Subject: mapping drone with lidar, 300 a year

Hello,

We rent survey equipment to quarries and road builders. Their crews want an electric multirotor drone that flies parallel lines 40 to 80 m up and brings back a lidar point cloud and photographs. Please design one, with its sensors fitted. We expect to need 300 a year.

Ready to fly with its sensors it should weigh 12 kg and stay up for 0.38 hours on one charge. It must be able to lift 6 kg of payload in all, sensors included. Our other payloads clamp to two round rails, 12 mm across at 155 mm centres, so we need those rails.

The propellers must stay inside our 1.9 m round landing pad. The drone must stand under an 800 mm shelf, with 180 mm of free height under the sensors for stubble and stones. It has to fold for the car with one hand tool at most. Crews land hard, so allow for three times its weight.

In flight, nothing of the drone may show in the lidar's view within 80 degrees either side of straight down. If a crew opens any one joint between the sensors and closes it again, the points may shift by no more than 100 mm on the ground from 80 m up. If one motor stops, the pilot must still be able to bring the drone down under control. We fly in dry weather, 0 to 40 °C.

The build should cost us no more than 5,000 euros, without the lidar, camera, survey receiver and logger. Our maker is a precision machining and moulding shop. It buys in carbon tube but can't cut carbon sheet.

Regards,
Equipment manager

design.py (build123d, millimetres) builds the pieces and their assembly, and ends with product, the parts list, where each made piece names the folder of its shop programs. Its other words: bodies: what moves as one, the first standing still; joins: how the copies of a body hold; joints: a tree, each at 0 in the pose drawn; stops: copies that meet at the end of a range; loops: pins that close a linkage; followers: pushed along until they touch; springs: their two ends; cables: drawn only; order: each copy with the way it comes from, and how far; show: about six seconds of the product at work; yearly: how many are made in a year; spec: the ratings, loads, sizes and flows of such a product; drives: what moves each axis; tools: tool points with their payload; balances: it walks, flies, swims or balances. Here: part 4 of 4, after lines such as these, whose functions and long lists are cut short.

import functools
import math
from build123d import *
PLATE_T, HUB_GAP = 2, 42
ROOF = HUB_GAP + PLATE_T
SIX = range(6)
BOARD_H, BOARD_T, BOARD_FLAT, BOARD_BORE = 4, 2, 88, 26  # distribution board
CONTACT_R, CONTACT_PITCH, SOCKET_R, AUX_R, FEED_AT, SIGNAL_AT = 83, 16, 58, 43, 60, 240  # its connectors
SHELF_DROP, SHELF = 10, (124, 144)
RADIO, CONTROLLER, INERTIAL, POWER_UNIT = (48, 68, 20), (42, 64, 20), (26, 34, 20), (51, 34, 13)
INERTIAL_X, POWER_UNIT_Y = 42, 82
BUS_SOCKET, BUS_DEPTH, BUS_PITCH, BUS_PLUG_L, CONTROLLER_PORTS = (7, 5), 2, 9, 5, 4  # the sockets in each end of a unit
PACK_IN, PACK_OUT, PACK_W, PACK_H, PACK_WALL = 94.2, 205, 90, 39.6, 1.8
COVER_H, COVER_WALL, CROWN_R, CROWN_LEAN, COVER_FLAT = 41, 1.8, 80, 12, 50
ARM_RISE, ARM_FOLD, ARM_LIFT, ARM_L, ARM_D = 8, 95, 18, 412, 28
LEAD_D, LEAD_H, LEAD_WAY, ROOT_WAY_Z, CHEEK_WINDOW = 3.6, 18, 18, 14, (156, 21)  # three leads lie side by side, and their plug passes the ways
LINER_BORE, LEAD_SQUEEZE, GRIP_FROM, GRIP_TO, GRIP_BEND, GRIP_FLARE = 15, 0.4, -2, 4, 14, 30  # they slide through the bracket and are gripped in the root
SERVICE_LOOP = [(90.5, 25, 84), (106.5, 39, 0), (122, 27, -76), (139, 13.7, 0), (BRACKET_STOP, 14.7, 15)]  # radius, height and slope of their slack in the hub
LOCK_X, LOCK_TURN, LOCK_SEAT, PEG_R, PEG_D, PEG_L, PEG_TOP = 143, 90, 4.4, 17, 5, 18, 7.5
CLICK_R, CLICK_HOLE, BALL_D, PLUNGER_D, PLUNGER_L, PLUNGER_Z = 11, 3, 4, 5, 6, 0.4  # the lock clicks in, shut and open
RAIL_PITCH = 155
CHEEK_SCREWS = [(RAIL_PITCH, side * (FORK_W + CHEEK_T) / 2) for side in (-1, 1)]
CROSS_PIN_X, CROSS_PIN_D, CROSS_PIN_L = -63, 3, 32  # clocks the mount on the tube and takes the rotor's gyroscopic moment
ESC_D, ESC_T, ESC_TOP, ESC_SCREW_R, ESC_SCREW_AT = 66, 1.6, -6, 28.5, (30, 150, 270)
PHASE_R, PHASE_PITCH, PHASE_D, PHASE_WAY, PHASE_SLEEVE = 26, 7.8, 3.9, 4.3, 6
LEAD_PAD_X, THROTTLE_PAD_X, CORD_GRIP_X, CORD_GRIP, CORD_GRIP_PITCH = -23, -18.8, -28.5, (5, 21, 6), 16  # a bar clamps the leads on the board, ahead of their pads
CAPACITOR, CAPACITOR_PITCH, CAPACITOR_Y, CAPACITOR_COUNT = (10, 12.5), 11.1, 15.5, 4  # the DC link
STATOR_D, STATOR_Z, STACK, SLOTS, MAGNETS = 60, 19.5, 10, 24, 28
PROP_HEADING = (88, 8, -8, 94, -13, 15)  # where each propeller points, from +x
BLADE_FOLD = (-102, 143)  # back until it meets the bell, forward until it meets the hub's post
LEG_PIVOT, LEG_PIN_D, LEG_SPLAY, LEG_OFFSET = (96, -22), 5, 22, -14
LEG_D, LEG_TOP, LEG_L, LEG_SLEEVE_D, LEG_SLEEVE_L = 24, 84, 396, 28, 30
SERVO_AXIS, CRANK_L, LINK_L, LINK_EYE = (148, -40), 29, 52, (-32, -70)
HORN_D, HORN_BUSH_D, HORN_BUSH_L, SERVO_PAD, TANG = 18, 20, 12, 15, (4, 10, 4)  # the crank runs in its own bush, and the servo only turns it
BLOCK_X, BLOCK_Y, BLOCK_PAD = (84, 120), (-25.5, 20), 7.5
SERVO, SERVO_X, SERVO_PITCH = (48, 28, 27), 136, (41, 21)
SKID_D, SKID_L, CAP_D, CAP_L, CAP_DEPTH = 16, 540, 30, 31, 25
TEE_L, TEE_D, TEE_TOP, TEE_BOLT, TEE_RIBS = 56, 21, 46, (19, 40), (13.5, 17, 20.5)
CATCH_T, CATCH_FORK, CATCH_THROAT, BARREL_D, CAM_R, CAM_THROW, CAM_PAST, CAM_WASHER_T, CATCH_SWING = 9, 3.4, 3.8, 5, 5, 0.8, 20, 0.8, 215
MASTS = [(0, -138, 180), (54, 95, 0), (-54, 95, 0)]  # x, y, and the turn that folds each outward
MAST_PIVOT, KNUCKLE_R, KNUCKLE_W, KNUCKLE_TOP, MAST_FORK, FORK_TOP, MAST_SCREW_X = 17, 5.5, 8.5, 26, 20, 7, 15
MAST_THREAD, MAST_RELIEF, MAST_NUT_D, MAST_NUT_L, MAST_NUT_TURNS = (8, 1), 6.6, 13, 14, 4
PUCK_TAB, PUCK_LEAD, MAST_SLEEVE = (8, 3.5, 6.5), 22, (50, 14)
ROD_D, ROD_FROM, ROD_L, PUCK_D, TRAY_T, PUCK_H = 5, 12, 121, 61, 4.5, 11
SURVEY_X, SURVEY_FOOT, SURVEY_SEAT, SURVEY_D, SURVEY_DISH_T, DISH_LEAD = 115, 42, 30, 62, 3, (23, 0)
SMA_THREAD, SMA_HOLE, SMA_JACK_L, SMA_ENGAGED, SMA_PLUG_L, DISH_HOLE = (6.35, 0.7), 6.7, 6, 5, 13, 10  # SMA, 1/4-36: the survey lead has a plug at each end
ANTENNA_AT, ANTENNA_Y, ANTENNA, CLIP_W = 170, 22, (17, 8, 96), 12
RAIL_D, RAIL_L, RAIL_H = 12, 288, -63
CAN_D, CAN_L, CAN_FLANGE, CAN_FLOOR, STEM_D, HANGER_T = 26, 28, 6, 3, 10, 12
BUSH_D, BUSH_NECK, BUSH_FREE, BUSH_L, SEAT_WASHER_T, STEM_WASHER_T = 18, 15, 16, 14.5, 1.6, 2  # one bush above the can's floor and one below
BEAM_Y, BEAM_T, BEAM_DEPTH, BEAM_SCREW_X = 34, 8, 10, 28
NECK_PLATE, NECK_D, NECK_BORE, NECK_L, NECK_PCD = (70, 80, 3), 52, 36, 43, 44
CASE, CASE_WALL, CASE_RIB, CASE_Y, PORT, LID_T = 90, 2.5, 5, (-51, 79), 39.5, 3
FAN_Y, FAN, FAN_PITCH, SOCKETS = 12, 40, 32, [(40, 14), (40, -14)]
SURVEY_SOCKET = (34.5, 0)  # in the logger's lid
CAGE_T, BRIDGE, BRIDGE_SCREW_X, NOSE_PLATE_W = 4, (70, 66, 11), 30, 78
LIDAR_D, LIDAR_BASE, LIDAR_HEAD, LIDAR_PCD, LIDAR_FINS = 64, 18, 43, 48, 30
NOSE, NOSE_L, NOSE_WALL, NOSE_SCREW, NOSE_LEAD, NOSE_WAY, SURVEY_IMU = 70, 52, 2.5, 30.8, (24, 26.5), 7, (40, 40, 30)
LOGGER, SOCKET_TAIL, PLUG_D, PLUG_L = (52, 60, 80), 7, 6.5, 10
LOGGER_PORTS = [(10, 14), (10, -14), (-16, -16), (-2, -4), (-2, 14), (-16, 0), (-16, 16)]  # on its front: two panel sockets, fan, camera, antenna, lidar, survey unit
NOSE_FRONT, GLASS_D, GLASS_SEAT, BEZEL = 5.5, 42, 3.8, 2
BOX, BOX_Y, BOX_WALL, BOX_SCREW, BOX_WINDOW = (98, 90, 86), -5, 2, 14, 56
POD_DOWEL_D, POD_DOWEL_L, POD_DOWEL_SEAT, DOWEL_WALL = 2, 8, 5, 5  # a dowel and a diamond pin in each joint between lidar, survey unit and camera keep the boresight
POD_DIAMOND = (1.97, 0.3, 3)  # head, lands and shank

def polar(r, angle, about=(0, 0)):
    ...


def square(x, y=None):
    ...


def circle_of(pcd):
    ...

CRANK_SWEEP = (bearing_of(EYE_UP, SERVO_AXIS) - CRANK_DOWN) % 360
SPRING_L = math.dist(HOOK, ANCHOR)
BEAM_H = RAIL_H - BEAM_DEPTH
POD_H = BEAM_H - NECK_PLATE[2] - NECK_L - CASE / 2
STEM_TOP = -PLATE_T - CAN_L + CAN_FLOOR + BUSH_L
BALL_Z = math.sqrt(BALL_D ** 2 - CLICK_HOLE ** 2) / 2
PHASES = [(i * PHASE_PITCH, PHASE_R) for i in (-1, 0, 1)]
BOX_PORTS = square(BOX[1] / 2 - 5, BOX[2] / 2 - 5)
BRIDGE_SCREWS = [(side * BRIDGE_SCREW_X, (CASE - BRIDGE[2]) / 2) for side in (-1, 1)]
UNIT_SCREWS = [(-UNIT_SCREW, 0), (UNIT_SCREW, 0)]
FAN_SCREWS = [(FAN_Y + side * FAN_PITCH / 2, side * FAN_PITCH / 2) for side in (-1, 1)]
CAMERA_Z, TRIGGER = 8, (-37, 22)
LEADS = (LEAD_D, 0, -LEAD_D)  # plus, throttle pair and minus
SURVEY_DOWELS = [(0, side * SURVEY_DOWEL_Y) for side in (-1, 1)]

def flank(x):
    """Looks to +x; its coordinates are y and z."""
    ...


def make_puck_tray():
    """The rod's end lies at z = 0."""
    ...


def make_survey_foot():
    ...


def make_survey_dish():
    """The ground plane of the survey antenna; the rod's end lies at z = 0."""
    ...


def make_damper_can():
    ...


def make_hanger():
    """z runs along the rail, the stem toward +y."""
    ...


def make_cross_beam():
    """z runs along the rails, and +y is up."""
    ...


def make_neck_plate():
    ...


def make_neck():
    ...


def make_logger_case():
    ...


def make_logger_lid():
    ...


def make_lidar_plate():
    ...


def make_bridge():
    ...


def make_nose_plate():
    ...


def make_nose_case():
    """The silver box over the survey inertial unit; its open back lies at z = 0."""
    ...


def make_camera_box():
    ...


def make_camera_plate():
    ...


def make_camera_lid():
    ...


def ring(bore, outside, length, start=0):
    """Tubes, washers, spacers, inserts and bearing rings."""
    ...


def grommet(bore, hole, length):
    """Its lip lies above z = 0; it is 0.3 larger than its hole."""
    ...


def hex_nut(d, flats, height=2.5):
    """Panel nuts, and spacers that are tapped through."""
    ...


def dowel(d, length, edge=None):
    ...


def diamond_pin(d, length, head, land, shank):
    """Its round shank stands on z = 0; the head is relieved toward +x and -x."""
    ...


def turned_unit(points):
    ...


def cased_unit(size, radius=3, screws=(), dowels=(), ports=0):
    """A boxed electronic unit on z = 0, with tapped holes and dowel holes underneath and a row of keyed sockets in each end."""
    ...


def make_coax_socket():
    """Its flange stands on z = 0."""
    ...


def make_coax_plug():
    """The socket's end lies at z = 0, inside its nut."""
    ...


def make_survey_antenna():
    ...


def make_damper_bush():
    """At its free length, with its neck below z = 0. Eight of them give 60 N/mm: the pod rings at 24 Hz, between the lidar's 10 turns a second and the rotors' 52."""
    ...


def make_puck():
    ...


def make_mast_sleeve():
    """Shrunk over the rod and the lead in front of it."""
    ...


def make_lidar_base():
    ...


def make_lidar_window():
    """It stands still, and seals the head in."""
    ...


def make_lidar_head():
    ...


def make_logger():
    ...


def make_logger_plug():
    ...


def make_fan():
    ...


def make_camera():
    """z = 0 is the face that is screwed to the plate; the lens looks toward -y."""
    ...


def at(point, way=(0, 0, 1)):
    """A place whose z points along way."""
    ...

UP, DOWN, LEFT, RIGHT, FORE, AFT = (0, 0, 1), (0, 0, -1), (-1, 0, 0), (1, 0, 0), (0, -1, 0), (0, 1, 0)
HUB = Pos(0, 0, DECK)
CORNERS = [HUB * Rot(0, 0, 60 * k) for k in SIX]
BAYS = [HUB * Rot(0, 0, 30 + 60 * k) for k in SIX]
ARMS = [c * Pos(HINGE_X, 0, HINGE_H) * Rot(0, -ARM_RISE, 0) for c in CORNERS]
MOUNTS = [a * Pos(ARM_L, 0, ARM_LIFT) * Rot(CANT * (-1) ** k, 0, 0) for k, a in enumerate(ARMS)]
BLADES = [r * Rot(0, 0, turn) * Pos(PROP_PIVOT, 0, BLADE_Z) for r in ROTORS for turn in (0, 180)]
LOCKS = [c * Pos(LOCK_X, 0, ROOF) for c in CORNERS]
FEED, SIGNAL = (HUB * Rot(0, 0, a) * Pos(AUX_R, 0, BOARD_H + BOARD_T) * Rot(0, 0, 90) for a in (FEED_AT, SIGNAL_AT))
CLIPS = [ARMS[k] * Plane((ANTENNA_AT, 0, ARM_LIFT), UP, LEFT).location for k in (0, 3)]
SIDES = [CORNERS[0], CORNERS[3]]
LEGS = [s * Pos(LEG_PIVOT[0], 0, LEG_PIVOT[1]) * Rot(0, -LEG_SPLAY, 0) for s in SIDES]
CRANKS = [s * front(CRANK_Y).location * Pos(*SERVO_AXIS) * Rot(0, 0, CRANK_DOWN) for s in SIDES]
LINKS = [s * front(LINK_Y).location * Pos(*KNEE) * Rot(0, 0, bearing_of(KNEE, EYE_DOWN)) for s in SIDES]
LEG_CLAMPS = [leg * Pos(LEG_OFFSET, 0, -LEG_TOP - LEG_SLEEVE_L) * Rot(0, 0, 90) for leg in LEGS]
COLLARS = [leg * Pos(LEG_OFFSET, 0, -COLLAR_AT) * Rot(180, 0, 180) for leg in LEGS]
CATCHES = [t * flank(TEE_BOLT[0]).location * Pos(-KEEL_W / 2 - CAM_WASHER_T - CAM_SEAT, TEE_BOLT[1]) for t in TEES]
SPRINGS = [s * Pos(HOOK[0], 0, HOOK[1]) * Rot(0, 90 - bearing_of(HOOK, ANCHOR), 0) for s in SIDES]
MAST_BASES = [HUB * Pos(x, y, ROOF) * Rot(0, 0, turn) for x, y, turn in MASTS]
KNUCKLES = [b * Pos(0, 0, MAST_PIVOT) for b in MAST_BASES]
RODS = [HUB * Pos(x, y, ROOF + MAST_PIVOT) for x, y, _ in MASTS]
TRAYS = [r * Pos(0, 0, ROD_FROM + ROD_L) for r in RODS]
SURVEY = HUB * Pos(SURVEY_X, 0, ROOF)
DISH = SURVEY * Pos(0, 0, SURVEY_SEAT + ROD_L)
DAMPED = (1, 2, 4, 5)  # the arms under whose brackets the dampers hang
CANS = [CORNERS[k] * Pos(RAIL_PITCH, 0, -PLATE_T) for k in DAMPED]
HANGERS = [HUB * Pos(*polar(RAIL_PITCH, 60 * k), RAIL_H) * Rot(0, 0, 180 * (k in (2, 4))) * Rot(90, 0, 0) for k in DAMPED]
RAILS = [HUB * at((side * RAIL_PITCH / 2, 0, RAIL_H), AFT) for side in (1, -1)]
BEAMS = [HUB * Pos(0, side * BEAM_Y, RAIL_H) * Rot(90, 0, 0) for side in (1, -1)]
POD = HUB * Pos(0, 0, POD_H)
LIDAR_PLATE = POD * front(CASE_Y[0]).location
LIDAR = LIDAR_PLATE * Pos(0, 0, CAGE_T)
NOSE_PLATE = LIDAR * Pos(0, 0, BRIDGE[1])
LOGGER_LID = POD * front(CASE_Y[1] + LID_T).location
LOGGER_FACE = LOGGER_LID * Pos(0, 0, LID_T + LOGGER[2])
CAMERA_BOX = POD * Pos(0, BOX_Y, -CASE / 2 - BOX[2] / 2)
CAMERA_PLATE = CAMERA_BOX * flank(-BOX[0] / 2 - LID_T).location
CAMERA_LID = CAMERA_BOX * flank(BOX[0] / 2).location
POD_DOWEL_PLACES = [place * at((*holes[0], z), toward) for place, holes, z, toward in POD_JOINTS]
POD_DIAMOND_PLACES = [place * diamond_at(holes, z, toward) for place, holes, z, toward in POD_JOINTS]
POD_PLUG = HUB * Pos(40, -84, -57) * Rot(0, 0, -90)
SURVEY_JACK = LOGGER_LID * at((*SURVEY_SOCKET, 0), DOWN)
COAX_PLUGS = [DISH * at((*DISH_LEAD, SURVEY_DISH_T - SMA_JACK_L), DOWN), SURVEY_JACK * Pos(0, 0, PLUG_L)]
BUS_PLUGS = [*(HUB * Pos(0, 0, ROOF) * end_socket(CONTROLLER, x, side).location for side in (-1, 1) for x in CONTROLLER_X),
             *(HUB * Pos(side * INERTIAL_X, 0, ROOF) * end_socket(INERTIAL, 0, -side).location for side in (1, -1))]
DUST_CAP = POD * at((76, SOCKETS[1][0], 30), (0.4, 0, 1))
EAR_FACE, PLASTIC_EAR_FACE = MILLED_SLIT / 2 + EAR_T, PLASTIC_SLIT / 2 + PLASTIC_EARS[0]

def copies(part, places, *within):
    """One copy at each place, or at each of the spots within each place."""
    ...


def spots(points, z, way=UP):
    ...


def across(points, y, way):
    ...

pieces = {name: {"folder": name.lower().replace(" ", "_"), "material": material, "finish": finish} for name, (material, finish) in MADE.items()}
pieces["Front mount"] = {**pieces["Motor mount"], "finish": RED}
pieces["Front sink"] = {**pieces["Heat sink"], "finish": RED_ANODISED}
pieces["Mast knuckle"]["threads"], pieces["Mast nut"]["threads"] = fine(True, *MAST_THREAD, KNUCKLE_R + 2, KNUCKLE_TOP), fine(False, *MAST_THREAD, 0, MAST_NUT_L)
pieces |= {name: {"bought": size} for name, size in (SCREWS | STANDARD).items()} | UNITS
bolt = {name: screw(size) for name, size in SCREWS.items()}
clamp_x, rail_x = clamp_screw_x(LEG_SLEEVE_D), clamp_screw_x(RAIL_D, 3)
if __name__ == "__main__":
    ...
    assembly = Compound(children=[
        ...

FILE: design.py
        *copies(make_mast_sleeve(), RODS, Pos(0, 0, MAST_SLEEVE[0])),  # Mast sleeve
        *copies(make_puck_tray(), TRAYS),  # Puck tray
        *copies(make_puck(), TRAYS, Pos(0, 0, 2)),  # Puck
        SURVEY * make_survey_foot(),  # Survey foot-1
        SURVEY * at((0, 0, -PLATE_T), DOWN) * bolt["Survey screw"],  # Survey screw-1
        DISH * make_survey_dish(),  # Survey dish-1
        DISH * Pos(0, 0, SURVEY_DISH_T) * make_survey_antenna(),  # Survey antenna-1
        *copies(make_coax_plug(), COAX_PLUGS),  # Coax plug
        DISH * Pos(0, 0, SURVEY_DISH_T + 14) * turned_unit([(0, 0), (28, 0), (27.5, 9, 3), (0, 9)]),  # Survey radome-1
        *copies(make_damper_can(), CANS),  # Damper can
        *copies(bolt["Damper screw"], CANS, *spots([(0, y) for _, y in CHEEK_SCREWS], -CAN_FLANGE, DOWN)),  # Damper screw
        *copies(ring(10.5, BUSH_D, SEAT_WASHER_T), CANS, Pos(0, 0, -CAN_L - BUSH_L - SEAT_WASHER_T)),  # Seat washer
        *copies(make_damper_bush(), CANS, at((0, 0, -CAN_L), DOWN), Pos(0, 0, CAN_FLOOR - CAN_L)),  # Damper bush
        *copies(ring(5.5, BUSH_D, STEM_WASHER_T), CANS, Pos(0, 0, STEM_TOP + PLATE_T)),  # Stem washer
        *copies(bolt["Stem screw"], CANS, Pos(0, 0, STEM_TOP + PLATE_T + STEM_WASHER_T)),  # Stem screw
        *copies(make_hanger(), HANGERS),  # Hanger
        *copies(ring(RAIL_D - 2, RAIL_D, RAIL_L, -RAIL_L / 2), RAILS),  # Rail
        *copies(turned_unit([(0, -8), (RAIL_D / 2 - 1, -8), (RAIL_D / 2 - 1, 0), (RAIL_D / 2, 0), (RAIL_D / 2, 2, 1), (0, 2)]), RAILS, Pos(0, 0, RAIL_L / 2), at((0, 0, -RAIL_L / 2), DOWN)),  # Rail plug
        *copies(make_cross_beam(), BEAMS),  # Cross beam
        *copies(bolt["Rail screw"], HANGERS, at((rail_x, -EAR_FACE, 0), FORE)),  # Rail screw
        *copies(bolt["Rail screw"], BEAMS, *across([(side * (RAIL_PITCH / 2 + rail_x), 0) for side in (1, -1)], -EAR_FACE, FORE)),  # Rail screw
        HUB * Pos(0, 0, BEAM_H - NECK_PLATE[2]) * make_neck_plate(),  # Neck plate-1
        *copies(bolt["Beam screw"], [HUB], *spots(square(BEAM_SCREW_X, BEAM_Y), BEAM_H - NECK_PLATE[2], DOWN)),  # Beam screw
        POD * Pos(0, 0, CASE / 2) * make_neck(),  # Neck-1
        *copies(bolt["Neck screw"], [HUB], *spots(circle_of(NECK_PCD), BEAM_H)),  # Neck screw
        POD_PLUG * cased_unit((10, 24, 6), 1),  # Pod plug-1
        POD * make_logger_case(),  # Logger case-1
        LOGGER_LID * make_logger_lid(),  # Logger lid-1
        *copies(bolt["Lid screw"], [LOGGER_LID], *spots(square(PORT), 0, DOWN)),  # Lid screw
        SURVEY_JACK * make_coax_socket(),  # Survey socket-1
        LOGGER_LID * Pos(*SURVEY_SOCKET, LID_T) * hex_nut(SMA_THREAD[0], 8),  # Survey nut-1
        LOGGER_LID * Pos(0, 0, LID_T) * make_logger(),  # Logger-1
        *copies(make_logger_plug(), [LOGGER_FACE], *spots(LOGGER_PORTS, 0)),  # Logger plug
        *copies(bolt["Logger screw"], [LOGGER_LID], *spots(UNIT_SCREWS, 0, DOWN)),  # Logger screw
        POD * flank(CASE_WALL - CASE / 2).location * Pos(FAN_Y, 0, 0) * make_fan(),  # Fan-1
        *copies(bolt["Fan screw"], [POD * flank(-CASE / 2).location], *spots(FAN_SCREWS, 0, DOWN)),  # Fan screw
        *copies(turned_unit([(0, -SOCKET_TAIL), (6, -SOCKET_TAIL), (6, 0), (8, 0), (8, 3), (6.5, 3), (6.5, 14), (5, 14), (5, 6), (0, 6)]), [POD * flank(CASE / 2).location], *spots(SOCKETS, 0)),  # Pod socket
        *copies(hex_nut(12, 15), [POD * flank(CASE / 2).location], *spots(SOCKETS, -CASE_WALL, DOWN)),  # Socket nut
        DUST_CAP * turned_unit([(0, 0), (3, 0), (6, 2), (6, 6, 1), (4.8, 6), (4.8, 13), (0, 13)]),  # Dust cap-1
        LIDAR_PLATE * make_lidar_plate(),  # Lidar plate-1
        *copies(bolt["Case screw"], [LIDAR], *spots(square(PORT), 0)),  # Case screw
        LIDAR * make_lidar_base(),  # Lidar base-1
        LIDAR * make_lidar_head(),  # Lidar head-1
        LIDAR * make_lidar_window(),  # Lidar window-1
        *copies(bolt["Lidar screw"], [LIDAR_PLATE], *spots(circle_of(LIDAR_PCD), 0, DOWN)),  # Lidar screw
        POD * Pos(0, CASE_Y[0] - CAGE_T - BRIDGE[1] / 2, BRIDGE_SCREWS[0][1]) * make_bridge(),  # Bridge-1
        *copies(bolt["Bridge screw"], [LIDAR_PLATE], *spots(BRIDGE_SCREWS, 0, DOWN)),  # Bridge screw
        NOSE_PLATE * make_nose_plate(),  # Nose plate-1
        *copies(grommet(3, NOSE_WAY, CAGE_T), [LIDAR_PLATE * at((*NOSE_LEAD, 0), DOWN), NOSE_PLATE * Pos(*NOSE_LEAD, CAGE_T)]),  # Nose grommet
        *copies(bolt["Front screw"], [NOSE_PLATE], *spots(BRIDGE_SCREWS, CAGE_T)),  # Front screw
        NOSE_PLATE * Pos(0, 0, CAGE_T) * cased_unit(SURVEY_IMU, screws=UNIT_SCREWS, dowels=SURVEY_DOWELS),  # Survey unit-1
        NOSE_PLATE * Pos(0, 0, CAGE_T) * make_nose_case(),  # Nose case-1
        NOSE_PLATE * Pos(0, 0, CAGE_T + NOSE_L - GLASS_SEAT) * dowel(GLASS_D, 1.5, 0.2),  # Nose glass-1
        *copies(bolt["Nose screw"], [NOSE_PLATE], *spots(UNIT_SCREWS + square(NOSE_SCREW), 0, DOWN)),  # Nose screw
        CAMERA_BOX * make_camera_box(),  # Camera box-1
        CAMERA_BOX * at((0, 0, BOX[2] / 2 - BOX_WALL), DOWN) * grommet(9, 12, BOX_WALL + CASE_RIB),  # Camera grommet-1
        *copies(bolt["Box screw"], [CAMERA_BOX], *spots(square(BOX_SCREW), BOX[2] / 2 - BOX_WALL, DOWN)),  # Box screw
        CAMERA_PLATE * make_camera_plate(),  # Camera plate-1
        CAMERA_LID * make_camera_lid(),  # Camera lid-1
        CAMERA_PLATE * Pos(0, CAMERA_Z, LID_T) * make_camera(),  # Camera-1
        *copies(bolt["Camera screw"], [CAMERA_PLATE], *spots([(x, CAMERA_Z) for x, _ in UNIT_SCREWS], 0, DOWN)),  # Camera screw
        CAMERA_PLATE * at((*TRIGGER, 0), DOWN) * make_coax_socket(),  # Trigger socket-1
        CAMERA_PLATE * Pos(*TRIGGER, LID_T) * hex_nut(SMA_THREAD[0], 8),  # Trigger nut-1
        *copies(bolt["Side screw"], [CAMERA_PLATE], *spots(BOX_PORTS, 0, DOWN)),  # Side screw
        *copies(bolt["Side screw"], [CAMERA_LID], *spots(BOX_PORTS, LID_T)),  # Side screw
        *copies(dowel(POD_DOWEL_D, POD_DOWEL_L), POD_DOWEL_PLACES),  # Pod dowel
        *copies(diamond_pin(POD_DOWEL_D, POD_DOWEL_L, *POD_DIAMOND), POD_DIAMOND_PLACES),  # Pod diamond pin
    ])

# ---------------------------------------------------------------- the product


def of(name, k=0, each=1):
    """The copies of a piece that belong to unit k."""
    return [f"{name}-{k * each + i + 1}" for i in range(each)]


def one(name, k=0):
    return f"{name}-{k + 1}"


def pins_of(name, k):
    """The dowel and the diamond pin that locate one joint."""
    return [one(f"{name} dowel", k), one(f"{name} diamond pin", k)]


def point(place, *p):
    return [round(v, 3) for v in (place * Pos(*p or (0, 0, 0))).position]


def way(place, d):
    return [round(v, 5) for v in (place * Pos(Vector(d).normalized())).position - place.position]


def put(names, place=HUB, d=UP, travel=60):
    return {"put": [names] if isinstance(names, str) else names, "from": way(place, d), "travel": travel}


def first(name):
    return {"put": [name]}


def group(name, steps, place=HUB, d=UP, travel=60):
    return [{"group": name, "steps": steps}, put("@" + name, place, d, travel)]


def hinge(name, on, moves, place, axis, **more):
    return {"name": name, "type": "hinge", "on": on, "moves": moves, "at": point(place), "axis": way(place, axis), **more}


def run(body, place, *stations):
    """Points (x, y, z, direction) of a cable on one body."""
    return [[body, point(place, *s[:3]), way(place, s[3])] for s in stations]


def cable(d, *runs):
    return {"d": d, "finish": "black rubber", "through": sum(runs, [])}


def mount_of(k):
    return one("Motor mount", k) if k < 4 else one("Front mount", k - 4)


def sink_of(k):
    return one("Heat sink", k) if k < 4 else one("Front sink", k - 4)


def tube_of(k):
    return one("Reverse arm tube" if k % 2 else "Arm tube", k // 2)


def blades_of(k):
    return of("Reverse blade" if k % 2 else "Blade", k // 2, 2)


def arm_steps(k):
    """The controller comes last, with its tested leads clamped on, which are threaded through the tube plug first."""
    m, a, outer, inner = MOUNTS[k], ARMS[k], of("Bearing outer", k, 2), of("Bearing inner", k, 2)
    bell = [first(one("Motor bell", k)), put(one("Motor shaft", k), m, UP, 35), put(one("Magnet ring", k), m, DOWN, 30)]
    motor = [first(one("Motor base", k)), put(of("Phase sleeve", k, 3), m, DOWN, 10), put([outer[0], inner[0]], m, DOWN, 15), put(one("Bearing spacer", k), m, UP, 20), put(one("Preload washer", k), m, UP, 15),
             put([outer[1], inner[1]], m, UP, 15), put(one("Stator", k), m, UP, 25), *group(f"bell {k + 1}", bell, m, UP, 35), put(one("End washer", k), m, DOWN, 15), put(one("End screw", k), m, DOWN, 20)]
    controller = [first(one("Speed controller", k)), put([*of("Link capacitor", k, CAPACITOR_COUNT), one("Cord grip", k)], m, UP, 15), put(of("Grip screw", k, 2), m, DOWN, 15)]
    steps = [first(mount_of(k)), put(of("Motor sleeve", k, 4), m, DOWN, 30), put(of("Keel insert", k, 2), m, AFT, 20), put(one("Lens", k), m, RIGHT, 10), *group(f"motor {k + 1}", motor, m, UP, 20), put(of("Motor screw", k, 4), m, DOWN, 35),
             put(tube_of(k), m, LEFT, 40), put(one("Cross pin", k), m, FORE, 40), put(of("Keel screw", k, 2), m, FORE, 25)]
    if k % 3 == 0:
        clip = CLIPS[k // 3]
        steps += [put(one("Antenna clip", k // 3), a, LEFT, ANTENNA_AT + 20), put(one("Clip screw", k // 3), clip, FORE, 25), put(one("Radio antenna", k // 3), clip, LEFT, 25)]
    return steps + [*group(f"root {k + 1}", [first(one("Arm root", k)), put(one("Peg", k), HUB, UP, 20)], a, LEFT, 40), *(put(rivet, a, side, 10) for rivet, side in zip(of("Root rivet", k, 2), (FORE, AFT))),
                    *group(f"controller {k + 1}", controller, m, DOWN, 30), put(one("Thermal pad", k), m, DOWN, 25), put(sink_of(k), m, DOWN, 25), put(of("Sink screw", k, 3), m, DOWN, 25), put(one("Root bush", k), a, LEFT, 30)]


def hinge_steps(k):
    """Each arm's plug is passed through its bracket and pushed home through the hatch; then the arm is pinned and locked."""
    c, lock = CORNERS[k], [first(one("Arm lock", k)), put([one("Lock plunger", k), one("Lock ball", k)], HUB, DOWN, 12)]
    plug = {"put": [one("Arm plug", k)], "path": [[30 * v for v in way(c, RIGHT)], [0, 0, LEAD_H - BOARD_H - BOARD_T - 4.5], [110 * v for v in way(c, RIGHT)]]}
    liner = {"put": [one("Arm grommet", k)], "path": [[length * v for v in way(c, d)] for length, d in ((15, LEFT), (40, AFT), (90, (*polar(1, 30), 0)))]}
    return [plug, *group(f"arm {k + 1}", arm_steps(k), c, RIGHT, 45), put(one("Hinge pin", k), c, FORE, 55), put(one("Hinge clip", k), c, RIGHT, 12), liner,
            *group(f"lock {k + 1}", lock, HUB, UP, 25), put(one("Lock washer", k), HUB, UP, 20), put(one("Lock screw", k), HUB, UP, 30)]


def propeller_steps(k):
    stack = (one("Propeller hub", k), of("Hub screw", k, 4), of("Blade bush", k, 2), of("Blade washer", k, 2), blades_of(k), of("Thrust washer", k, 2), one("Propeller cap", k), one("Cap screw", k), of("Blade screw", k, 2))
    return [put(names, MOUNTS[k], UP, 25) for names in stack]

def retract_steps(i):
    s, screws = SIDES[i], of("Cheek screw", i, 4)
    drive = [first(one("Servo cheek", i)), put(one("Stop pin", i), s, AFT, 12), put(one("Horn bush", i), s, FORE, 20), put(one("Crank hub", i), s, FORE, 20),
             *group(f"crank {i + 1}", [first(one("Crank", i)), put(one("Crank pin", i), s, FORE, 15)], s, AFT, 15), put(of("Crank screw", i, 2), s, AFT, 15), put([one("Servo", i), one("Servo horn", i)], s, FORE, 15), put(of("Servo screw", i, 4), s, FORE, 40)]
    linked = [first(one("Leg socket", i)), put(one("Link", i), s, FORE, 15), put(one("Link pin", i), s, FORE, 45), put(one("Link clip", i + 2), LEGS[i], LEFT, 12)]
    return [*group(f"block {i + 1}", [first(one("Retract block", i)), put(of("Cheek dowel", i, 2), s, FORE, 12)], HUB, DOWN, 20), put(of("Tongue screw", i, 2) + of("Wing screw", i, 2), HUB, DOWN, 25), put(of("Block screw", i, 4), HUB, UP, 60),
            *group(f"socket {i + 1}", linked, s, DOWN, 30), put(one("Leg pin", i), s, AFT, 55), *group(f"drive {i + 1}", drive, s, FORE, 20), put(screws[:2], s, FORE, 20),
            put(one("Link clip", i), CRANKS[i], RIGHT, 12), put(one("Leg spring", i), s, (1, 0, -1), 30), put(one("Anchor pin", i), s, AFT, 55), put(one("Guard cheek", i), s, AFT, 15), put(screws[2:], s, AFT, 20)]


def leg_steps(i):
    leg, caps = LEGS[i], of("Skid cap", i, 2)
    skid = [first(one("Tee", i)), put(one("Skid", i), leg, AFT, SKID_L / 2 + TEE_L), put(caps[0], leg, FORE, 35), put(caps[1], leg, AFT, 35),
            put(one("Tee insert", i), leg, AFT, 15), put(one("Tee screw", i), leg, AFT, 25), put(one("Catch washer", i), leg, FORE, 15), *group(f"catch {i + 1}", [first(one("Catch", i)), put(one("Catch nut", i), leg, RIGHT, 12)], leg, FORE, 15)]
    return [put(one("Leg clamp", i), leg, DOWN, 20), put(one("Leg tube", i), leg, DOWN, 40), put(one("Leg screw", i), LEG_CLAMPS[i], FORE, 20), put(one("Spring collar", i), leg, DOWN, 230),
            put(one("Collar screw", i), COLLARS[i], FORE, 20), {"put": [one("Spring eye", i)], "path": [[1.55 * v for v in way(SPRINGS[i], UP)], [25 * v for v in way(leg, AFT)]]}, put(one("Eye screw", i), COLLARS[i], AFT, 20), *group(f"skid {i + 1}", skid, leg, DOWN, 45)]


def mast_steps(i):
    b = MAST_BASES[i]
    return [first(one("Mast base", i)), put(one("Mast knuckle", i), b, UP, 20), put(one("Knuckle screw", i), b, RIGHT, 30), put(one("Mast nut", i), b, UP, 25)]


def battery_steps(k):
    b = BAYS[k]
    return [first(one("Battery case", k)), {"put": [one("Gauge", k)], "path": [[6 * v for v in way(b, LEFT)], [0, 0, 45]]}, {"put": [one("Cells", k)], "path": [[3.5 * v for v in way(b, RIGHT)], [0, 0, 45]]},
            put(one("Battery lid", k), b, UP, 10)]


roof_steps = [first("Upper plate-1"), put(of("Cover nut", 0, 4), HUB, DOWN, 10), put(["Power unit-1", "Flight controller-1", *of("Inertial unit", 0, 2)], HUB, UP, 10),
              *(s for i in range(3) for s in group(f"mast {i + 1}", mast_steps(i), HUB, UP, 20)), put(of("Mast screw", 0, 6), HUB, DOWN, 15),
              put("Survey foot-1"), put("Survey screw-1", HUB, DOWN, 15)]
DOWELLED = ("Logger case-1", "Lidar plate-1", "Bridge-1", "Bridge-1", "Nose plate-1", "Logger case-1", "Camera box-1", "Camera plate-1")  # the piece that each dowel and its diamond pin are pressed into
pairs = [pins_of("Pod", i) for i in range(len(DOWELLED))]
nose_steps = [first("Nose plate-1"), put(pairs[4], HUB, FORE, 15), put("Nose grommet-2", HUB, FORE, 15), put("Survey unit-1", HUB, FORE, 15), put("Nose case-1", HUB, FORE, 45), put("Nose glass-1", HUB, FORE, 15), put(of("Nose screw", 0, 6), HUB, AFT, 15)]
lidar_steps = [first("Lidar plate-1"), put(pairs[1], HUB, FORE, 15), put("Nose grommet-1", HUB, AFT, 15), put(["Lidar base-1", "Lidar head-1", "Lidar window-1"], HUB, FORE, 15),
               *group("bridge", [first("Bridge-1"), put(pairs[2], HUB, AFT, 15), put(pairs[3], HUB, FORE, 15)], HUB, FORE, 75), put(of("Lidar screw", 0, 4) + of("Bridge screw", 0, 2), HUB, AFT, 15)]
yoke_steps = [first("Cross beam-1"), put(of("Rail", 0, 2), HUB, AFT, 200), put("Cross beam-2", HUB, FORE, 130), put("Neck plate-1", HUB, DOWN, 15), put(of("Beam screw", 0, 4) + of("Rail screw", 1, 4), HUB, DOWN, 20)]
pod_steps = [
    first("Logger case-1"), put(pairs[0], HUB, FORE, 15), put(pairs[5], HUB, DOWN, 15), put(of("Pod socket", 0, 2), HUB, RIGHT, 15), {"put": of("Socket nut", 0, 2), "path": [[-10, 0, 0], [0, 60, 0]]}, put("Fan-1", HUB, FORE, 90), put(of("Fan screw", 0, 2), HUB, LEFT, 15),
    *group("box", [first("Camera box-1"), put(pairs[6], HUB, LEFT, 15)], HUB, DOWN, 15), put(of("Box screw", 0, 4), HUB, DOWN, 100), put("Camera grommet-1", HUB, DOWN, 100),
    *group("camera", [first("Camera plate-1"), put(pairs[7], HUB, RIGHT, 15), put("Trigger socket-1", HUB, LEFT, 15), put("Trigger nut-1", HUB, RIGHT, 15), put("Camera-1", HUB, RIGHT, 15), put(of("Camera screw", 0, 2), HUB, LEFT, 15)], HUB, LEFT, 95),
    put(of("Side screw", 0, 4), HUB, LEFT, 15), put("Camera lid-1", HUB, RIGHT, 15), put(of("Side screw", 1, 4), HUB, RIGHT, 15),
    *group("logger", [first("Logger lid-1"), put("Survey socket-1", HUB, AFT, 15), put("Survey nut-1", HUB, FORE, 15), put("Logger-1", HUB, FORE, 15), put(of("Logger screw", 0, 2), HUB, AFT, 15)], HUB, AFT, 110), put(of("Lid screw", 0, 4), HUB, AFT, 15), put(of("Logger plug", 0, 7), HUB, FORE, 60),
    *group("lidar", lidar_steps, HUB, FORE, 20), put(of("Case screw", 0, 4), HUB, FORE, 80), *group("nose", nose_steps, HUB, FORE, 20), put(of("Front screw", 0, 2), HUB, FORE, 70),
    put("Neck-1"), *group("yoke", yoke_steps), put(of("Neck screw", 0, 4), HUB, UP, 70),
    put(of("Hanger", 0, 2), HUB, AFT, 25), put(of("Hanger", 1, 2), HUB, FORE, 25), put(of("Rail screw", 0, 4), HUB, DOWN, 20),
    put(of("Rail plug", 0, 4)[::2], HUB, AFT, 15), put(of("Rail plug", 0, 4)[1::2], HUB, FORE, 15), put(of("Seat washer", 0, 4)), put(of("Damper bush", 0, 8)[::2]), put(of("Damper can", 0, 4)),
    put(of("Damper bush", 0, 8)[1::2]), put(of("Stem washer", 0, 4)), put(of("Stem screw", 0, 4)), put("Dust cap-1", HUB, RIGHT, 20)]
board_steps = [first("Power board-1"), put([*of("Battery contact", 0, 6), *of("Arm socket", 0, 6), "Feed socket-1", "Signal socket-1"], HUB, UP, 15)]
shelf_steps = [first("Shelf-1"), put(of("Post screw", 0, 6), HUB, DOWN, 35), put(of("Shelf spacer", 0, 6), HUB, UP, 30), put("Radio-1", HUB, DOWN, 15)]  # its screws stand as studs for all that follows
order = [
    first("Lower plate-1"), put("Hub grommet-1"), *(s for k in SIX for s in group(f"bracket {k + 1}", [first(one("Hinge bracket", k)), put(pins_of("Bracket", k), HUB, DOWN, 12), put(of("Fold buffer", k, 2), CORNERS[k], RIGHT, 12)])),
    put(of("Bracket screw", 0, 8), HUB, DOWN, 20), *retract_steps(0), *retract_steps(1),
    *group("shelf", shelf_steps, HUB, DOWN, 35), put(of("Board spacer", 0, 6)), *group("board", board_steps), put(of("Post", 0, 6)), put(of("Lock bush", 0, 6), HUB, UP, 15),
    *group("roof", roof_steps), put(of("Top screw", 0, 18), HUB, UP, 80), put(["Feed plug-1", "Signal plug-1"]), *(put(one("Bus plug", i), place, UP, 10) for i, place in enumerate(BUS_PLUGS)), *(s for k in SIX for s in hinge_steps(k)),
    *(put(one("Battery bay", k), BAYS[k], RIGHT, 110) for k in SIX), put(of("Bay screw", 0, 12), HUB, DOWN, 15), put("Cover-1", HUB, UP, 80), put(of("Cover screw", 0, 4), HUB, UP, 45),
    put(of("Mast rod", 0, 4)), put(of("Mast sleeve", 0, 3), HUB, UP, 100), put([*of("Puck tray", 0, 3), "Survey dish-1"]), put(of("Puck", 0, 3)), put(["Survey antenna-1", "Survey radome-1"]), put("Coax plug-1", HUB, DOWN, 15),
    *leg_steps(0), *leg_steps(1), *group("pod", pod_steps, HUB, DOWN, 60), put(of("Damper screw", 0, 8), HUB, DOWN, 20), put("Pod plug-1", HUB, FORE, 80), put("Coax plug-2", HUB, AFT, 15),
    *(s for k in SIX for s in propeller_steps(k)), *(s for k in SIX for s in group(f"battery {k + 1}", battery_steps(k), BAYS[k], RIGHT, 120))]

bodies, joints, stops, followers, drives, loops, springs, cables = {"frame": ["Lower plate-1"]}, [], [], [], [], [], [], []
# Boxes, cells and pucks stick on foam pads (glue); inserts are set with heat and plugs hold by their contacts (press); the packs' lids are welded by ultrasound
joins = [
    *([nut, "Upper plate-1", "press"] for nut in of("Cover nut", 0, 4)), ["Radio-1", "Shelf-1", "glue"], ["Hub grommet-1", "Lower plate-1", "press"],
    *(join for kind in ("Feed", "Signal") for join in ([f"{kind} socket-1", "Power board-1", "solder"], [f"{kind} plug-1", f"{kind} socket-1", "press"])),
    *([plug, "Logger-1", "press"] for plug in of("Logger plug", 0, 7)),
    *([box, "Upper plate-1", "glue"] for box in ("Flight controller-1", "Power unit-1", *of("Inertial unit", 0, 2))),
    *([plug, box, "press"] for plug, box in zip(of("Bus plug", 0, len(BUS_PLUGS)), ["Flight controller-1"] * 2 * CONTROLLER_PORTS + of("Inertial unit", 0, 2))),
    *([pin, piece, "press"] for pair, piece in zip(pairs, DOWELLED) for pin in pair),
    ["Mast rod-4", "Survey foot-1", "glue"], ["Mast rod-4", "Survey dish-1", "glue"], ["Survey antenna-1", "Survey dish-1", "glue"],
    *([one("Hanger", i), one("Rail", int(k in (2, 4))), "clamp"] for i, k in enumerate(DAMPED)), *([beam, rail, "clamp"] for beam in of("Cross beam", 0, 2) for rail in of("Rail", 0, 2)),
    *([one("Rail plug", i), one("Rail", i // 2), "press"] for i in range(4)),
    ["Nose grommet-1", "Lidar plate-1", "press"], ["Nose grommet-2", "Nose plate-1", "press"], ["Camera grommet-1", "Camera box-1", "press"], ["Nose glass-1", "Nose case-1", "glue"]]

for k in SIX:
    n, m = k + 1, MOUNTS[k]
    arm, rotor, lock, click = f"arm {n}", f"rotor {n}", f"lock {n}", f"click {n}"
    bodies[lock], bodies[click] = [one("Arm lock", k), one("Lock plunger", k)], [one("Lock ball", k)]
    bodies[arm] = [mount_of(k), tube_of(k), sink_of(k), *(one(name, k) for name in ("Arm root", "Root bush", "Peg", "Cross pin", "Lens", "Speed controller", "Cord grip", "Thermal pad", "Motor base", "Preload washer", "Stator")),
                   *of("Root rivet", k, 2), *of("Phase sleeve", k, 3), *of("Keel insert", k, 2), *of("Keel screw", k, 2), *of("Sink screw", k, 3), *of("Link capacitor", k, CAPACITOR_COUNT), *of("Grip screw", k, 2), *of("Motor sleeve", k, 4), *of("Motor screw", k, 4), *of("Bearing outer", k, 2)]
    bodies[rotor] = [*(one(name, k) for name in ("Motor shaft", "Motor bell", "Magnet ring", "Bearing spacer", "End washer", "End screw", "Propeller hub", "Propeller cap", "Cap screw")),
                     *of("Bearing inner", k, 2), *of("Hub screw", k, 4), *(copy for name in ("Blade bush", "Blade washer", "Thrust washer", "Blade screw") for copy in of(name, k, 2))]
    first_moves = {lock: LOCK_TURN, rotor: (90 - (-1) ** k * (PROP_HEADING[k] - 60 * k)) % 360, f"blade {n}a": 90, f"blade {n}b": -90}
    first_moves |= {0: {"right strut": LEG_SLEEVE_L}, 3: {"left strut": LEG_SLEEVE_L}}.get(k, {})
    joints += [hinge(lock, "frame", lock, LOCKS[k], UP, range=[0, LOCK_TURN], holds_by=[one("Lock ball", k), "Upper plate-1"]),
               {"name": click, "type": "slide", "on": lock, "moves": click, "at": point(LOCKS[k], -CLICK_R, 0, BALL_Z), "axis": list(UP), "range": [0, 1]},
               hinge(f"fold {n}", "frame", arm, ARMS[k], AFT, range=[0, ARM_FOLD], after=first_moves, holds_by=[one("Arm lock", k), one("Peg", k)], lifted=True),
               hinge(rotor, arm, rotor, m, DOWN if k % 2 else UP)]
    stops += [{"joint": lock, "at": end, "between": [one("Arm lock", k), "Upper plate-1"]} for end in (0, LOCK_TURN)]
    stops += [{"joint": f"fold {n}", "at": end, "between": [one("Arm root", k), other]} for end, other in ((0, one("Hinge bracket", k)), (ARM_FOLD, one("Fold buffer", 2 * k)))]
    followers.append({"joint": click, "between": [one("Lock ball", k), "Upper plate-1"], "toward": -1})
    drives.append({"joint": rotor, "by": [one("Stator", k), one("Magnet ring", k)], "rated": 0.9, "peak": 1.5, "speed": 30000})
    for j, blade in enumerate(blades_of(k)):
        name = f"blade {n}{'ab'[j]}"
        bodies[name] = [blade]
        joints.append(hinge(name, rotor, name, BLADES[2 * k + j], DOWN if k % 2 else UP, range=list(BLADE_FOLD), holds_by=[one("Blade washer", 2 * k + j), blade]))
        stops += [{"joint": name, "at": end, "between": [blade, one(other, k)]} for end, other in zip(BLADE_FOLD, ("Motor bell", "Propeller hub"))]
    joins += [[tube_of(k), one("Arm root", k), "glue"], *([rivet, one("Arm root", k), "stake"] for rivet in of("Root rivet", k, 2)), *([one(name, k), one("Arm root", k), "press"] for name in ("Peg", "Root bush")),
              [mount_of(k), tube_of(k), "clamp"], [one("Cross pin", k), mount_of(k), "press"], [one("Lock plunger", k), one("Arm lock", k), "press"], *([pin, one("Hinge bracket", k), "press"] for pin in pins_of("Bracket", k)),
              *([sleeve, one("Motor base", k), "press"] for sleeve in of("Phase sleeve", k, 3)), [one("Lens", k), mount_of(k), "glue"], [one("Thermal pad", k), sink_of(k), "glue"],
              *([insert, mount_of(k), "press"] for insert in of("Keel insert", k, 2) + of("Motor sleeve", k, 4)), *([pad, one("Hinge bracket", k), "glue"] for pad in of("Fold buffer", k, 2)), [one("Stator", k), one("Motor base", k), "glue"],
              [one("Bearing outer", 2 * k), one("Motor base", k), "press"], *([race, one("Motor shaft", k), "press"] for race in of("Bearing inner", k, 2)),
              [one("Motor shaft", k), one("Motor bell", k), "press"], [one("Magnet ring", k), one("Motor bell", k), "press"],
              *([can, one("Speed controller", k), "solder"] for can in of("Link capacitor", k, CAPACITOR_COUNT)),
              [one("Battery contact", k), "Power board-1", "solder"], [one("Arm socket", k), "Power board-1", "solder"], [one("Arm plug", k), one("Arm socket", k), "press"],
              [one("Battery lid", k), one("Battery case", k), "weld"], [one("Cells", k), one("Battery case", k), "glue"], [one("Gauge", k), one("Battery case", k), "glue"],
              [one("Battery lid", k), one("Battery bay", k), "snap"], [one("Arm grommet", k), one("Hinge bracket", k), "press"]]

for i, side in enumerate(("right", "left")):
    crank, link, leg, strut, catch, s = f"{side} crank", f"{side} link", f"{side} leg", f"{side} strut", f"{side} catch", SIDES[i]
    bodies[f"arm {3 * i + 1}"] += [one(name, i) for name in ("Antenna clip", "Clip screw", "Radio antenna")]
    bodies[crank] = [one("Crank", i), one("Crank hub", i), one("Servo horn", i), one("Crank pin", i), one("Link clip", i), *of("Crank screw", i, 2)]
    bodies[link] = [one("Link", i)]
    bodies[leg] = [one("Link clip", i + 2), *(one(name, i) for name in ("Leg socket", "Link pin", "Leg clamp", "Leg screw"))]
    bodies[strut] = [*of("Skid cap", i, 2), *(one(name, i) for name in ("Leg tube", "Spring collar", "Collar screw", "Spring eye", "Eye screw", "Tee", "Tee insert", "Tee screw", "Catch nut", "Catch washer", "Skid"))]
    bodies[catch] = [one("Catch", i)]
    joints += [hinge(crank, "frame", crank, CRANKS[i], UP, range=[0, round(CRANK_SWEEP)]), hinge(link, crank, link, LINKS[i], UP), hinge(leg, "frame", leg, LEGS[i], FORE)]
    joints.append({"name": strut, "type": "slide", "on": leg, "moves": strut, "at": point(LEGS[i], LEG_OFFSET, 0, -LEG_TOP), "axis": way(LEGS[i], DOWN), "range": [0, LEG_SLEEVE_L],
                   "comes_out": True, "lifted": True, "holds_by": [one("Leg socket", i), one("Leg tube", i)]})
    joints.append(hinge(catch, strut, catch, CATCHES[i], DOWN, range=[0, CATCH_SWING], holds_by=[one("Catch", i), one("Catch washer", i)]))
    stops += [{"joint": catch, "at": end, "between": [one("Catch", i), one(other, i)]} for end, other in ((0, "Catch washer"), (CATCH_SWING, "Tee screw"))]
    loops.append({"between": [link, leg], "at": point(LINKS[i], LINK_L, 0, 0), "axis": way(s, FORE)})
    stops += [{"joint": crank, "at": 0, "between": [one("Crank", i), one("Stop pin", i)]}, {"joint": strut, "at": 0, "between": [one("Leg tube", i), one("Leg socket", i)]}]
    drives.append({"joint": crank, "by": [one("Servo", i), one("Servo horn", i)], "rated": 1.5, "peak": 3.4, "speed": 90})
    springs.append({"copy": one("Leg spring", i), "from": [strut, point(SPRINGS[i])], "to": ["frame", point(SPRINGS[i], 0, 0, SPRING_L)]})
    joins += [*([one(name, i), one("Servo cheek", i), "press"] for name in ("Stop pin", "Horn bush")), *([pin, one("Retract block", i), "press"] for pin in of("Cheek dowel", i, 2)),
              [one("Crank pin", i), one("Crank", i), "press"],
              [one("Leg clamp", i), one("Leg socket", i), "clamp"], *([one(name, i), one("Leg tube", i), "clamp"] for name in ("Spring collar", "Tee")),
              [one("Tee insert", i), one("Tee", i), "press"], [one("Skid", i), one("Tee", i), "glue"], *([cap, one("Skid", i), "press"] for cap in of("Skid cap", i, 2)),
              [one("Antenna clip", i), tube_of(3 * i), "clamp"], [one("Radio antenna", i), one("Antenna clip", i), "glue"]]

for i in range(3):
    mast, nut, eased = f"mast {i + 1}", f"mast nut {i + 1}", 360 * MAST_NUT_TURNS
    bodies[mast], bodies[nut] = [one(name, i) for name in ("Mast knuckle", "Mast rod", "Mast sleeve", "Puck tray", "Puck")], [one("Mast nut", i)]
    joints += [hinge(mast, "frame", mast, KNUCKLES[i], LEFT, range=[0, 90], after={nut: eased}, holds_by=[one("Mast nut", i), one("Mast base", i)]),
               {"name": nut, "type": "screw", "on": mast, "moves": nut, "at": point(KNUCKLES[i]), "axis": list(UP), "pitch": MAST_THREAD[1], "range": [0, 360 * (KNUCKLE_TOP - FORK_TOP) / MAST_THREAD[1]], "comes_out": True}]
    stops += [*({"joint": mast, "at": end, "between": [one("Mast knuckle", i), one("Mast base", i)]} for end in (0, 90)), {"joint": nut, "at": 0, "between": [one("Mast nut", i), one("Mast base", i)]}]
    joins += [*([one("Mast rod", i), one(name, i), "glue"] for name in ("Mast knuckle", "Mast sleeve", "Puck tray")), [one("Puck", i), one("Puck tray", i), "glue"]]

bodies["lidar head"] = ["Lidar head-1"]
joints.append(hinge("scan", "frame", "lidar head", LIDAR, UP))
drives.append({"joint": "scan", "by": ["Lidar base-1", "Lidar head-1"], "rated": 0.02, "peak": 0.05, "speed": 7200})

# Rails
#   44.4 V, 36 A hovering, 150 A peak: six packs, three strings of two, through the blade contacts to the power board, with a 30 A fuse for each arm.
#   18 V 3 A (pod), 9 V 2 A (avionics, radio) and 7.4 V 6 A (servos): from the power unit, which the power board feeds through a 5 A fuse.
# Loads
#   Each rotor, 25 A: its speed controller, by three phase leads of 2 mm2; three fine-stranded silicone leads (two of 2.5 mm2 and a screened pair) bring 44.4 V and the throttle pulse from the board's socket.
#     The rotors are sensorless and brake electrically. The controller reads its shunt and its temperature, and lights the lens; at 40 A a comparator shuts its bridge.
#   Each servo with its position sensor, 3 A: a lead from the power unit, which also carries the flight controller's pulse.
#   Gauge and button of each pack: a lead to its protection board.
#   Pucks and inertial units: a bus lead each to a socket of its own on the flight controller. Radio: a bus lead, and a coaxial lead to each antenna.
#   Lidar, survey unit, camera and fan: a lead each to a plug on the logger, which takes 18 V through the pod plug. Trigger socket: a lead to the camera.
#   Survey antenna: a coaxial lead with a plug at each end to the socket in the logger's lid, and from there a short one to the logger. With this plug and the pod plug out, the pod comes off closed.
# Switch and stop
#   The data pins join all packs by a switch line and a CAN bus, so any one button opens or closes the cut-off transistors of all six. A stick command also stops the rotors.
#   The packs close only when six answer and their charges agree: an empty bay is dead, and no string charges another.
#   The flight controller hears each pack's voltage, current and temperature on that bus, measures the rail and the middle of each string, and doesn't start with one missing.
BOARD_TOP, PORT_H, GAP_H = BOARD_H + BOARD_T, ROOF + CONTROLLER[2] / 2, -PLATE_T - SHELF_DROP / 2
RADIO_H, TRAY_Z = -2 * PLATE_T - SHELF_DROP - RADIO[2] / 2, ROD_FROM + ROD_L
UNIT_PORT = (POWER_UNIT_Y - POWER_UNIT[1] / 2 + 2, ROOF + POWER_UNIT[2] / 2, FORE)
LEAD_Z = ESC_TOP + LEAD_D / 2


def down_the_hatch(port, x, y):
    """From a port of the power unit through a hatch, and down through the middle of the board."""
    side = math.copysign(1, port)
    return run("frame", HUB, (port, *UNIT_PORT), (port + 4 * side, 54, ROOF + 1, (0.3 * side, -0.8, -1)), (port + 2 * side, 36, 30, (-0.3 * side, -1, -0.4)), (x, y + 9, 18, (0, -1, -0.6)), (x, y, 2, DOWN))


def to_bus(plug, *stations):
    """A lead under the cover that ends in one of the bus plugs."""
    return run("frame", HUB, *stations) + run("frame", BUS_PLUGS[plug], (0, 0, BUS_PLUG_L, DOWN))


def from_bus(plug, *stations):
    return run("frame", BUS_PLUGS[plug], (0, 0, BUS_PLUG_L, UP)) + run("frame", HUB, *stations)


def arm_lead(k, y):
    """117 of it lie free between the plug and the root's bush. The fold draws the loop out of the hub through the bracket, and bends it to a radius of 13 at least."""
    arm, loop = f"arm {k + 1}", [(x, y, h, (math.cos(math.radians(slope)), 0, math.sin(math.radians(slope)))) for x, h, slope in SERVICE_LOOP]
    return cable(LEAD_D, run("frame", CORNERS[k], (SOCKET_R + 17, y, BOARD_TOP + 4.5, RIGHT), *loop), run(arm, ARMS[k], (GRIP_FROM, y, ROOT_WAY_Z, RIGHT), (GRIP_TO, y, ROOT_WAY_Z, RIGHT)),
                 run(arm, MOUNTS[k], (CROSS_PIN_X, y, LEAD_Z, RIGHT), (LEAD_PAD_X if y else THROTTLE_PAD_X, y, LEAD_Z, RIGHT)))


def to_logger(port, *stations):
    """A lead in the pod that ends in one of the logger's plugs."""
    return run("frame", POD, *stations) + run("frame", LOGGER_FACE, (*LOGGER_PORTS[port], PLUG_L, DOWN))


for k in SIX:
    arm = f"arm {k + 1}"
    cables += [*(arm_lead(k, y) for y in LEADS),
               *(cable(PHASE_D, run(arm, MOUNTS[k], (x, y, ESC_TOP, UP), (x, y, STATOR_Z - 2.3, UP))) for x, y in PHASES),
               cable(1.5, run("frame", BAYS[k], (PACK_IN + 102, 0, PACK_H / 2, RIGHT), (PACK_OUT - 3.3, 0, PACK_H / 2, RIGHT)))]
for i, s in enumerate(SIDES):
    hand, servo_y = (1, -1)[i], BLOCK_Y[0] - SERVO_PAD - SERVO[2] / 2
    cables += [cable(2.5, down_the_hatch((9, -18)[i], 7 * hand, 0), run("frame", s, (17, -3, GAP_H, (1, -0.3, 0)), (64, -16, GAP_H, (1, -0.6, 0)), (100, servo_y, -10, RIGHT), (124, servo_y, SERVO_AXIS[1] + SERVO[1] / 2, DOWN))),
               cable(2, run("frame", s, (13.5, RADIO[1] / 2 - 2, RADIO_H, AFT), (40, 50, RADIO_H, RIGHT), (110, 42, -10, (1, -0.1, 0.05)), (172, 32, -8, (1, -0.3, 0.1))),
                     run(f"arm {3 * i + 1}", ARMS[3 * i], (60, 16, 12, (1, 0, 0.1)), (135, 16, 23, (1, 0, 0.15)), (161, 21, 39, RIGHT), (ANTENNA_AT, ANTENNA_Y, ARM_LIFT + 11, DOWN), (ANTENNA_AT, ANTENNA_Y, ARM_LIFT + 6, DOWN)))]
for i, (x, y, _) in enumerate(MASTS):
    notch, hand = (300, 60, 120)[i], (1, 1, -1)[i]
    inward = (*polar(1, notch + 180), 0)
    down_the_rod = run(f"mast {i + 1}", RODS[i], (0, -PUCK_LEAD, TRAY_Z + 2, DOWN), (0, -14, TRAY_Z - 10, (0, 1, -0.7)), (0, -3.8, TRAY_Z - 30, DOWN), (0, -3.8, sum(MAST_SLEEVE) + 2, DOWN), (0, -3.8, MAST_SLEEVE[0], DOWN))
    loop = ((24, y, ROOF + 42, (1, 0.3, -0.5)), (46, -108, ROOF + 14, (0.2, 1, -0.8))) if i == 0 else ((x + 14 * hand, y - 6, ROOF + 42, (0.2 * hand, -0.3, -1)), (x - 3 * hand, y - 13, ROOF + 14, (-0.6 * hand, -0.4, -1)))
    cables.append(cable(2.5, down_the_rod, to_bus((2, 7, 5)[i], *loop, (*polar(CROWN_R - 1, notch), ROOF + 2.5, inward))))
cables += [
    *(cable(2.5, from_bus(start, (side * INERTIAL_X, -side * 36, PORT_H + 2, (0, -side, 0.2))), to_bus(end, (side * 28, -side * 50, PORT_H + 4, (-side, 0, 0)))) for side, start, end in ((1, 8, 3), (-1, 9, 4))),
    cable(4, from_bus(0, (-22, -59, PORT_H + 5, (-1, -0.8, -0.2)), (-36, -45, HUB_GAP, (0.9, 1, -0.4))), run("frame", SIGNAL, (0, 0, 18, DOWN))),
    cable(3, to_bus(6, (0, *UNIT_PORT))),
    cable(3, run("frame", HUB, (18, *UNIT_PORT), (23, 52, ROOF, (0.2, -0.8, -1))), run("frame", FEED, (0, 0, 18, DOWN))),
    cable(2.5, from_bus(1, (4, -50, PORT_H - 3, (1, -0.4, -0.3)), (19, -46, ROOF, (0.4, 0.7, -1))), run("frame", HUB, (15, -28, 31, (-0.4, 1, -0.5)), (5, -6, 20, (-0.3, 1, -0.5)), (1, 7, 2, DOWN),
                   (0, 17, GAP_H, AFT), (0, 40, GAP_H, AFT), (0, 49, -15, DOWN), (0, 41, RADIO_H, FORE), (0, RADIO[1] / 2, RADIO_H, FORE))),
    cable(3, down_the_hatch(-9, -2, -6), run("frame", HUB, (0, -17, GAP_H, FORE), (0, -38, GAP_H, FORE), (0, -49, -17, DOWN), (10, -74, -46, (0.7, -0.5, -0.5))), run("frame", POD_PLUG, (0, -12, 3, AFT))),
    cable(3, run("frame", POD_PLUG, (0, 12, 3, AFT)), run("frame", HUB, (64, -68, -62, (0, 1, -1)), (64, -40, -95, (0.2, 1, -0.8)), (80, 10, POD_H + 22, (0.1, 1, -0.4))), run("frame", POD, (CASE / 2 + 16, *SOCKETS[0], LEFT), (CASE / 2 + 6, *SOCKETS[0], LEFT))),
    cable(2, run("frame", POD, (CASE / 2 + 6.5, SOCKETS[1][0], SOCKETS[1][1] + 6.5, (1, 0, 1)), (66, SOCKETS[1][0] + 8, 8, (0.5, 0, 1))), run("frame", DUST_CAP, (0, 0, 0, UP))),
    # The survey lead is laid before the cover goes on: under its notch, through a hatch and the hub's bore, and out through the shelf
    cable(2.5, run("frame", COAX_PLUGS[0], (0, 0, SMA_PLUG_L - SMA_ENGAGED, UP)), run("frame", DISH, (16, -1, -25, (-1, -0.2, -1.1)), (3, -4, -44, (-0.5, 0, -1)), (-4, -4, -80, DOWN)),
          run("frame", HUB, (SURVEY_X - 11, -1, ROOF + 24, (-0.4, 0, -1)), (CROWN_R + 1, 0, ROOF + 2.5, LEFT), (66, 0, HUB_GAP - 1, (-1, 0, -0.8)), (42, 4, 27, (-1, 0.1, -0.3)), (18, 6, 19, (-1, 0, -0.5)), (5.5, 5.5, 2, DOWN),
              (5, 15, GAP_H, AFT), (4, 39, GAP_H, AFT), (3.5, 49, -17, DOWN), (14, 80, -75, (0.2, 0.7, -1)), (30, 120, POD_H + 25, (0.1, 0.1, -1))), run("frame", COAX_PLUGS[1], (0, 0, SMA_PLUG_L - SMA_ENGAGED, DOWN))),
    cable(2.5, run("frame", SURVEY_JACK, (0, 0, -SOCKET_TAIL, DOWN)), to_logger(4, (SURVEY_SOCKET[0], -12, 0, FORE), (20, -30, 6, (-1, 0, 0.4)), (8, -29, 12, (-1, 0.3, 0.4)))),
    # The lidar's and the survey unit's leads lie in a loop each, so that they are plugged in before the front is closed
    cable(4, to_logger(5, (0, CASE_Y[0] - CAGE_T, 0, AFT), (12, -41, 0, (1, 0.2, 0)), (27, -37, 15, UP), (6, -35, 32, LEFT), (-28, -33, 18, (-0.4, 0.1, -1)), (-24, -26, 2, (0.7, 0.5, -0.4)))),
    cable(3, to_logger(6, (12, -148, 20, (0.5, 0.3, 1)), (NOSE_LEAD[0], -128, NOSE_LEAD[1], AFT), (NOSE_LEAD[0], CASE_Y[0], NOSE_LEAD[1], AFT), (33, -43, 12, (0.2, 0, -1)), (20, -43, -26, (-1, 0, -0.6)), (-24, -43, -20, (-0.6, 0, 1)), (-18, -33, 11, (0.2, 0.8, 0.8)))),
    cable(3, to_logger(3, (0, BOX_Y, -CASE / 2 - BOX[2] / 2 + CAMERA_Z + 21, UP), (0, BOX_Y, -39, UP), (0, -15, -28, (0, -1, 0.6)), (-2, -24, -14, UP))),
    cable(1.5, run("frame", CAMERA_PLATE, (*TRIGGER, 7, UP), (-32, TRIGGER[1], 22, (1, 0, 0.6)))),
    cable(1.5, to_logger(2, (CASE_WALL + 5 - CASE / 2, FAN_Y - FAN / 2, -16, FORE), (-27, -21, -16, RIGHT))),
    *(cable(3, to_logger(i, (CASE / 2 - SOCKET_TAIL, y, z, LEFT), (29, y - 9, z, FORE), (29, -11, z, FORE), (19.5, -21, z, LEFT))) for i, (y, z) in enumerate(SOCKETS))]


def flying(turns, crank):
    return {**{f"rotor {k + 1}": 360 * turns for k in SIX}, "scan": 180 * turns, "right crank": crank, "left crank": crank}


product = {
    "name": "Hexacopter mapping drone with lidar",
    "yearly": 300,
    "pieces": pieces,
    "bodies": bodies,
    "joins": joins,
    "joints": joints,
    "stops": stops,
    "followers": followers,
    "loops": loops,
    "springs": springs,
    "drives": drives,
    "cables": cables,
    "order": order,
    "balances": True,
    # The carrier's rated 6 kg includes the pod
    "tools": [{"on": "Neck plate-1", "at": point(HUB, 0, 0, BEAM_H), "payload_kg": 6}],
    "show": [{"move": flying(2, 0), "seconds": 1}, {"move": flying(7, round(CRANK_SWEEP)), "seconds": 2, "steady": True},
             {"move": flying(11, round(CRANK_SWEEP)), "seconds": 1.5, "steady": True}, {"move": flying(16, 0), "seconds": 2, "steady": True}],
    "spec": {"grams": 12000, "volts": 44.4, "watts": 1500, "run_hours": 0.38},
}
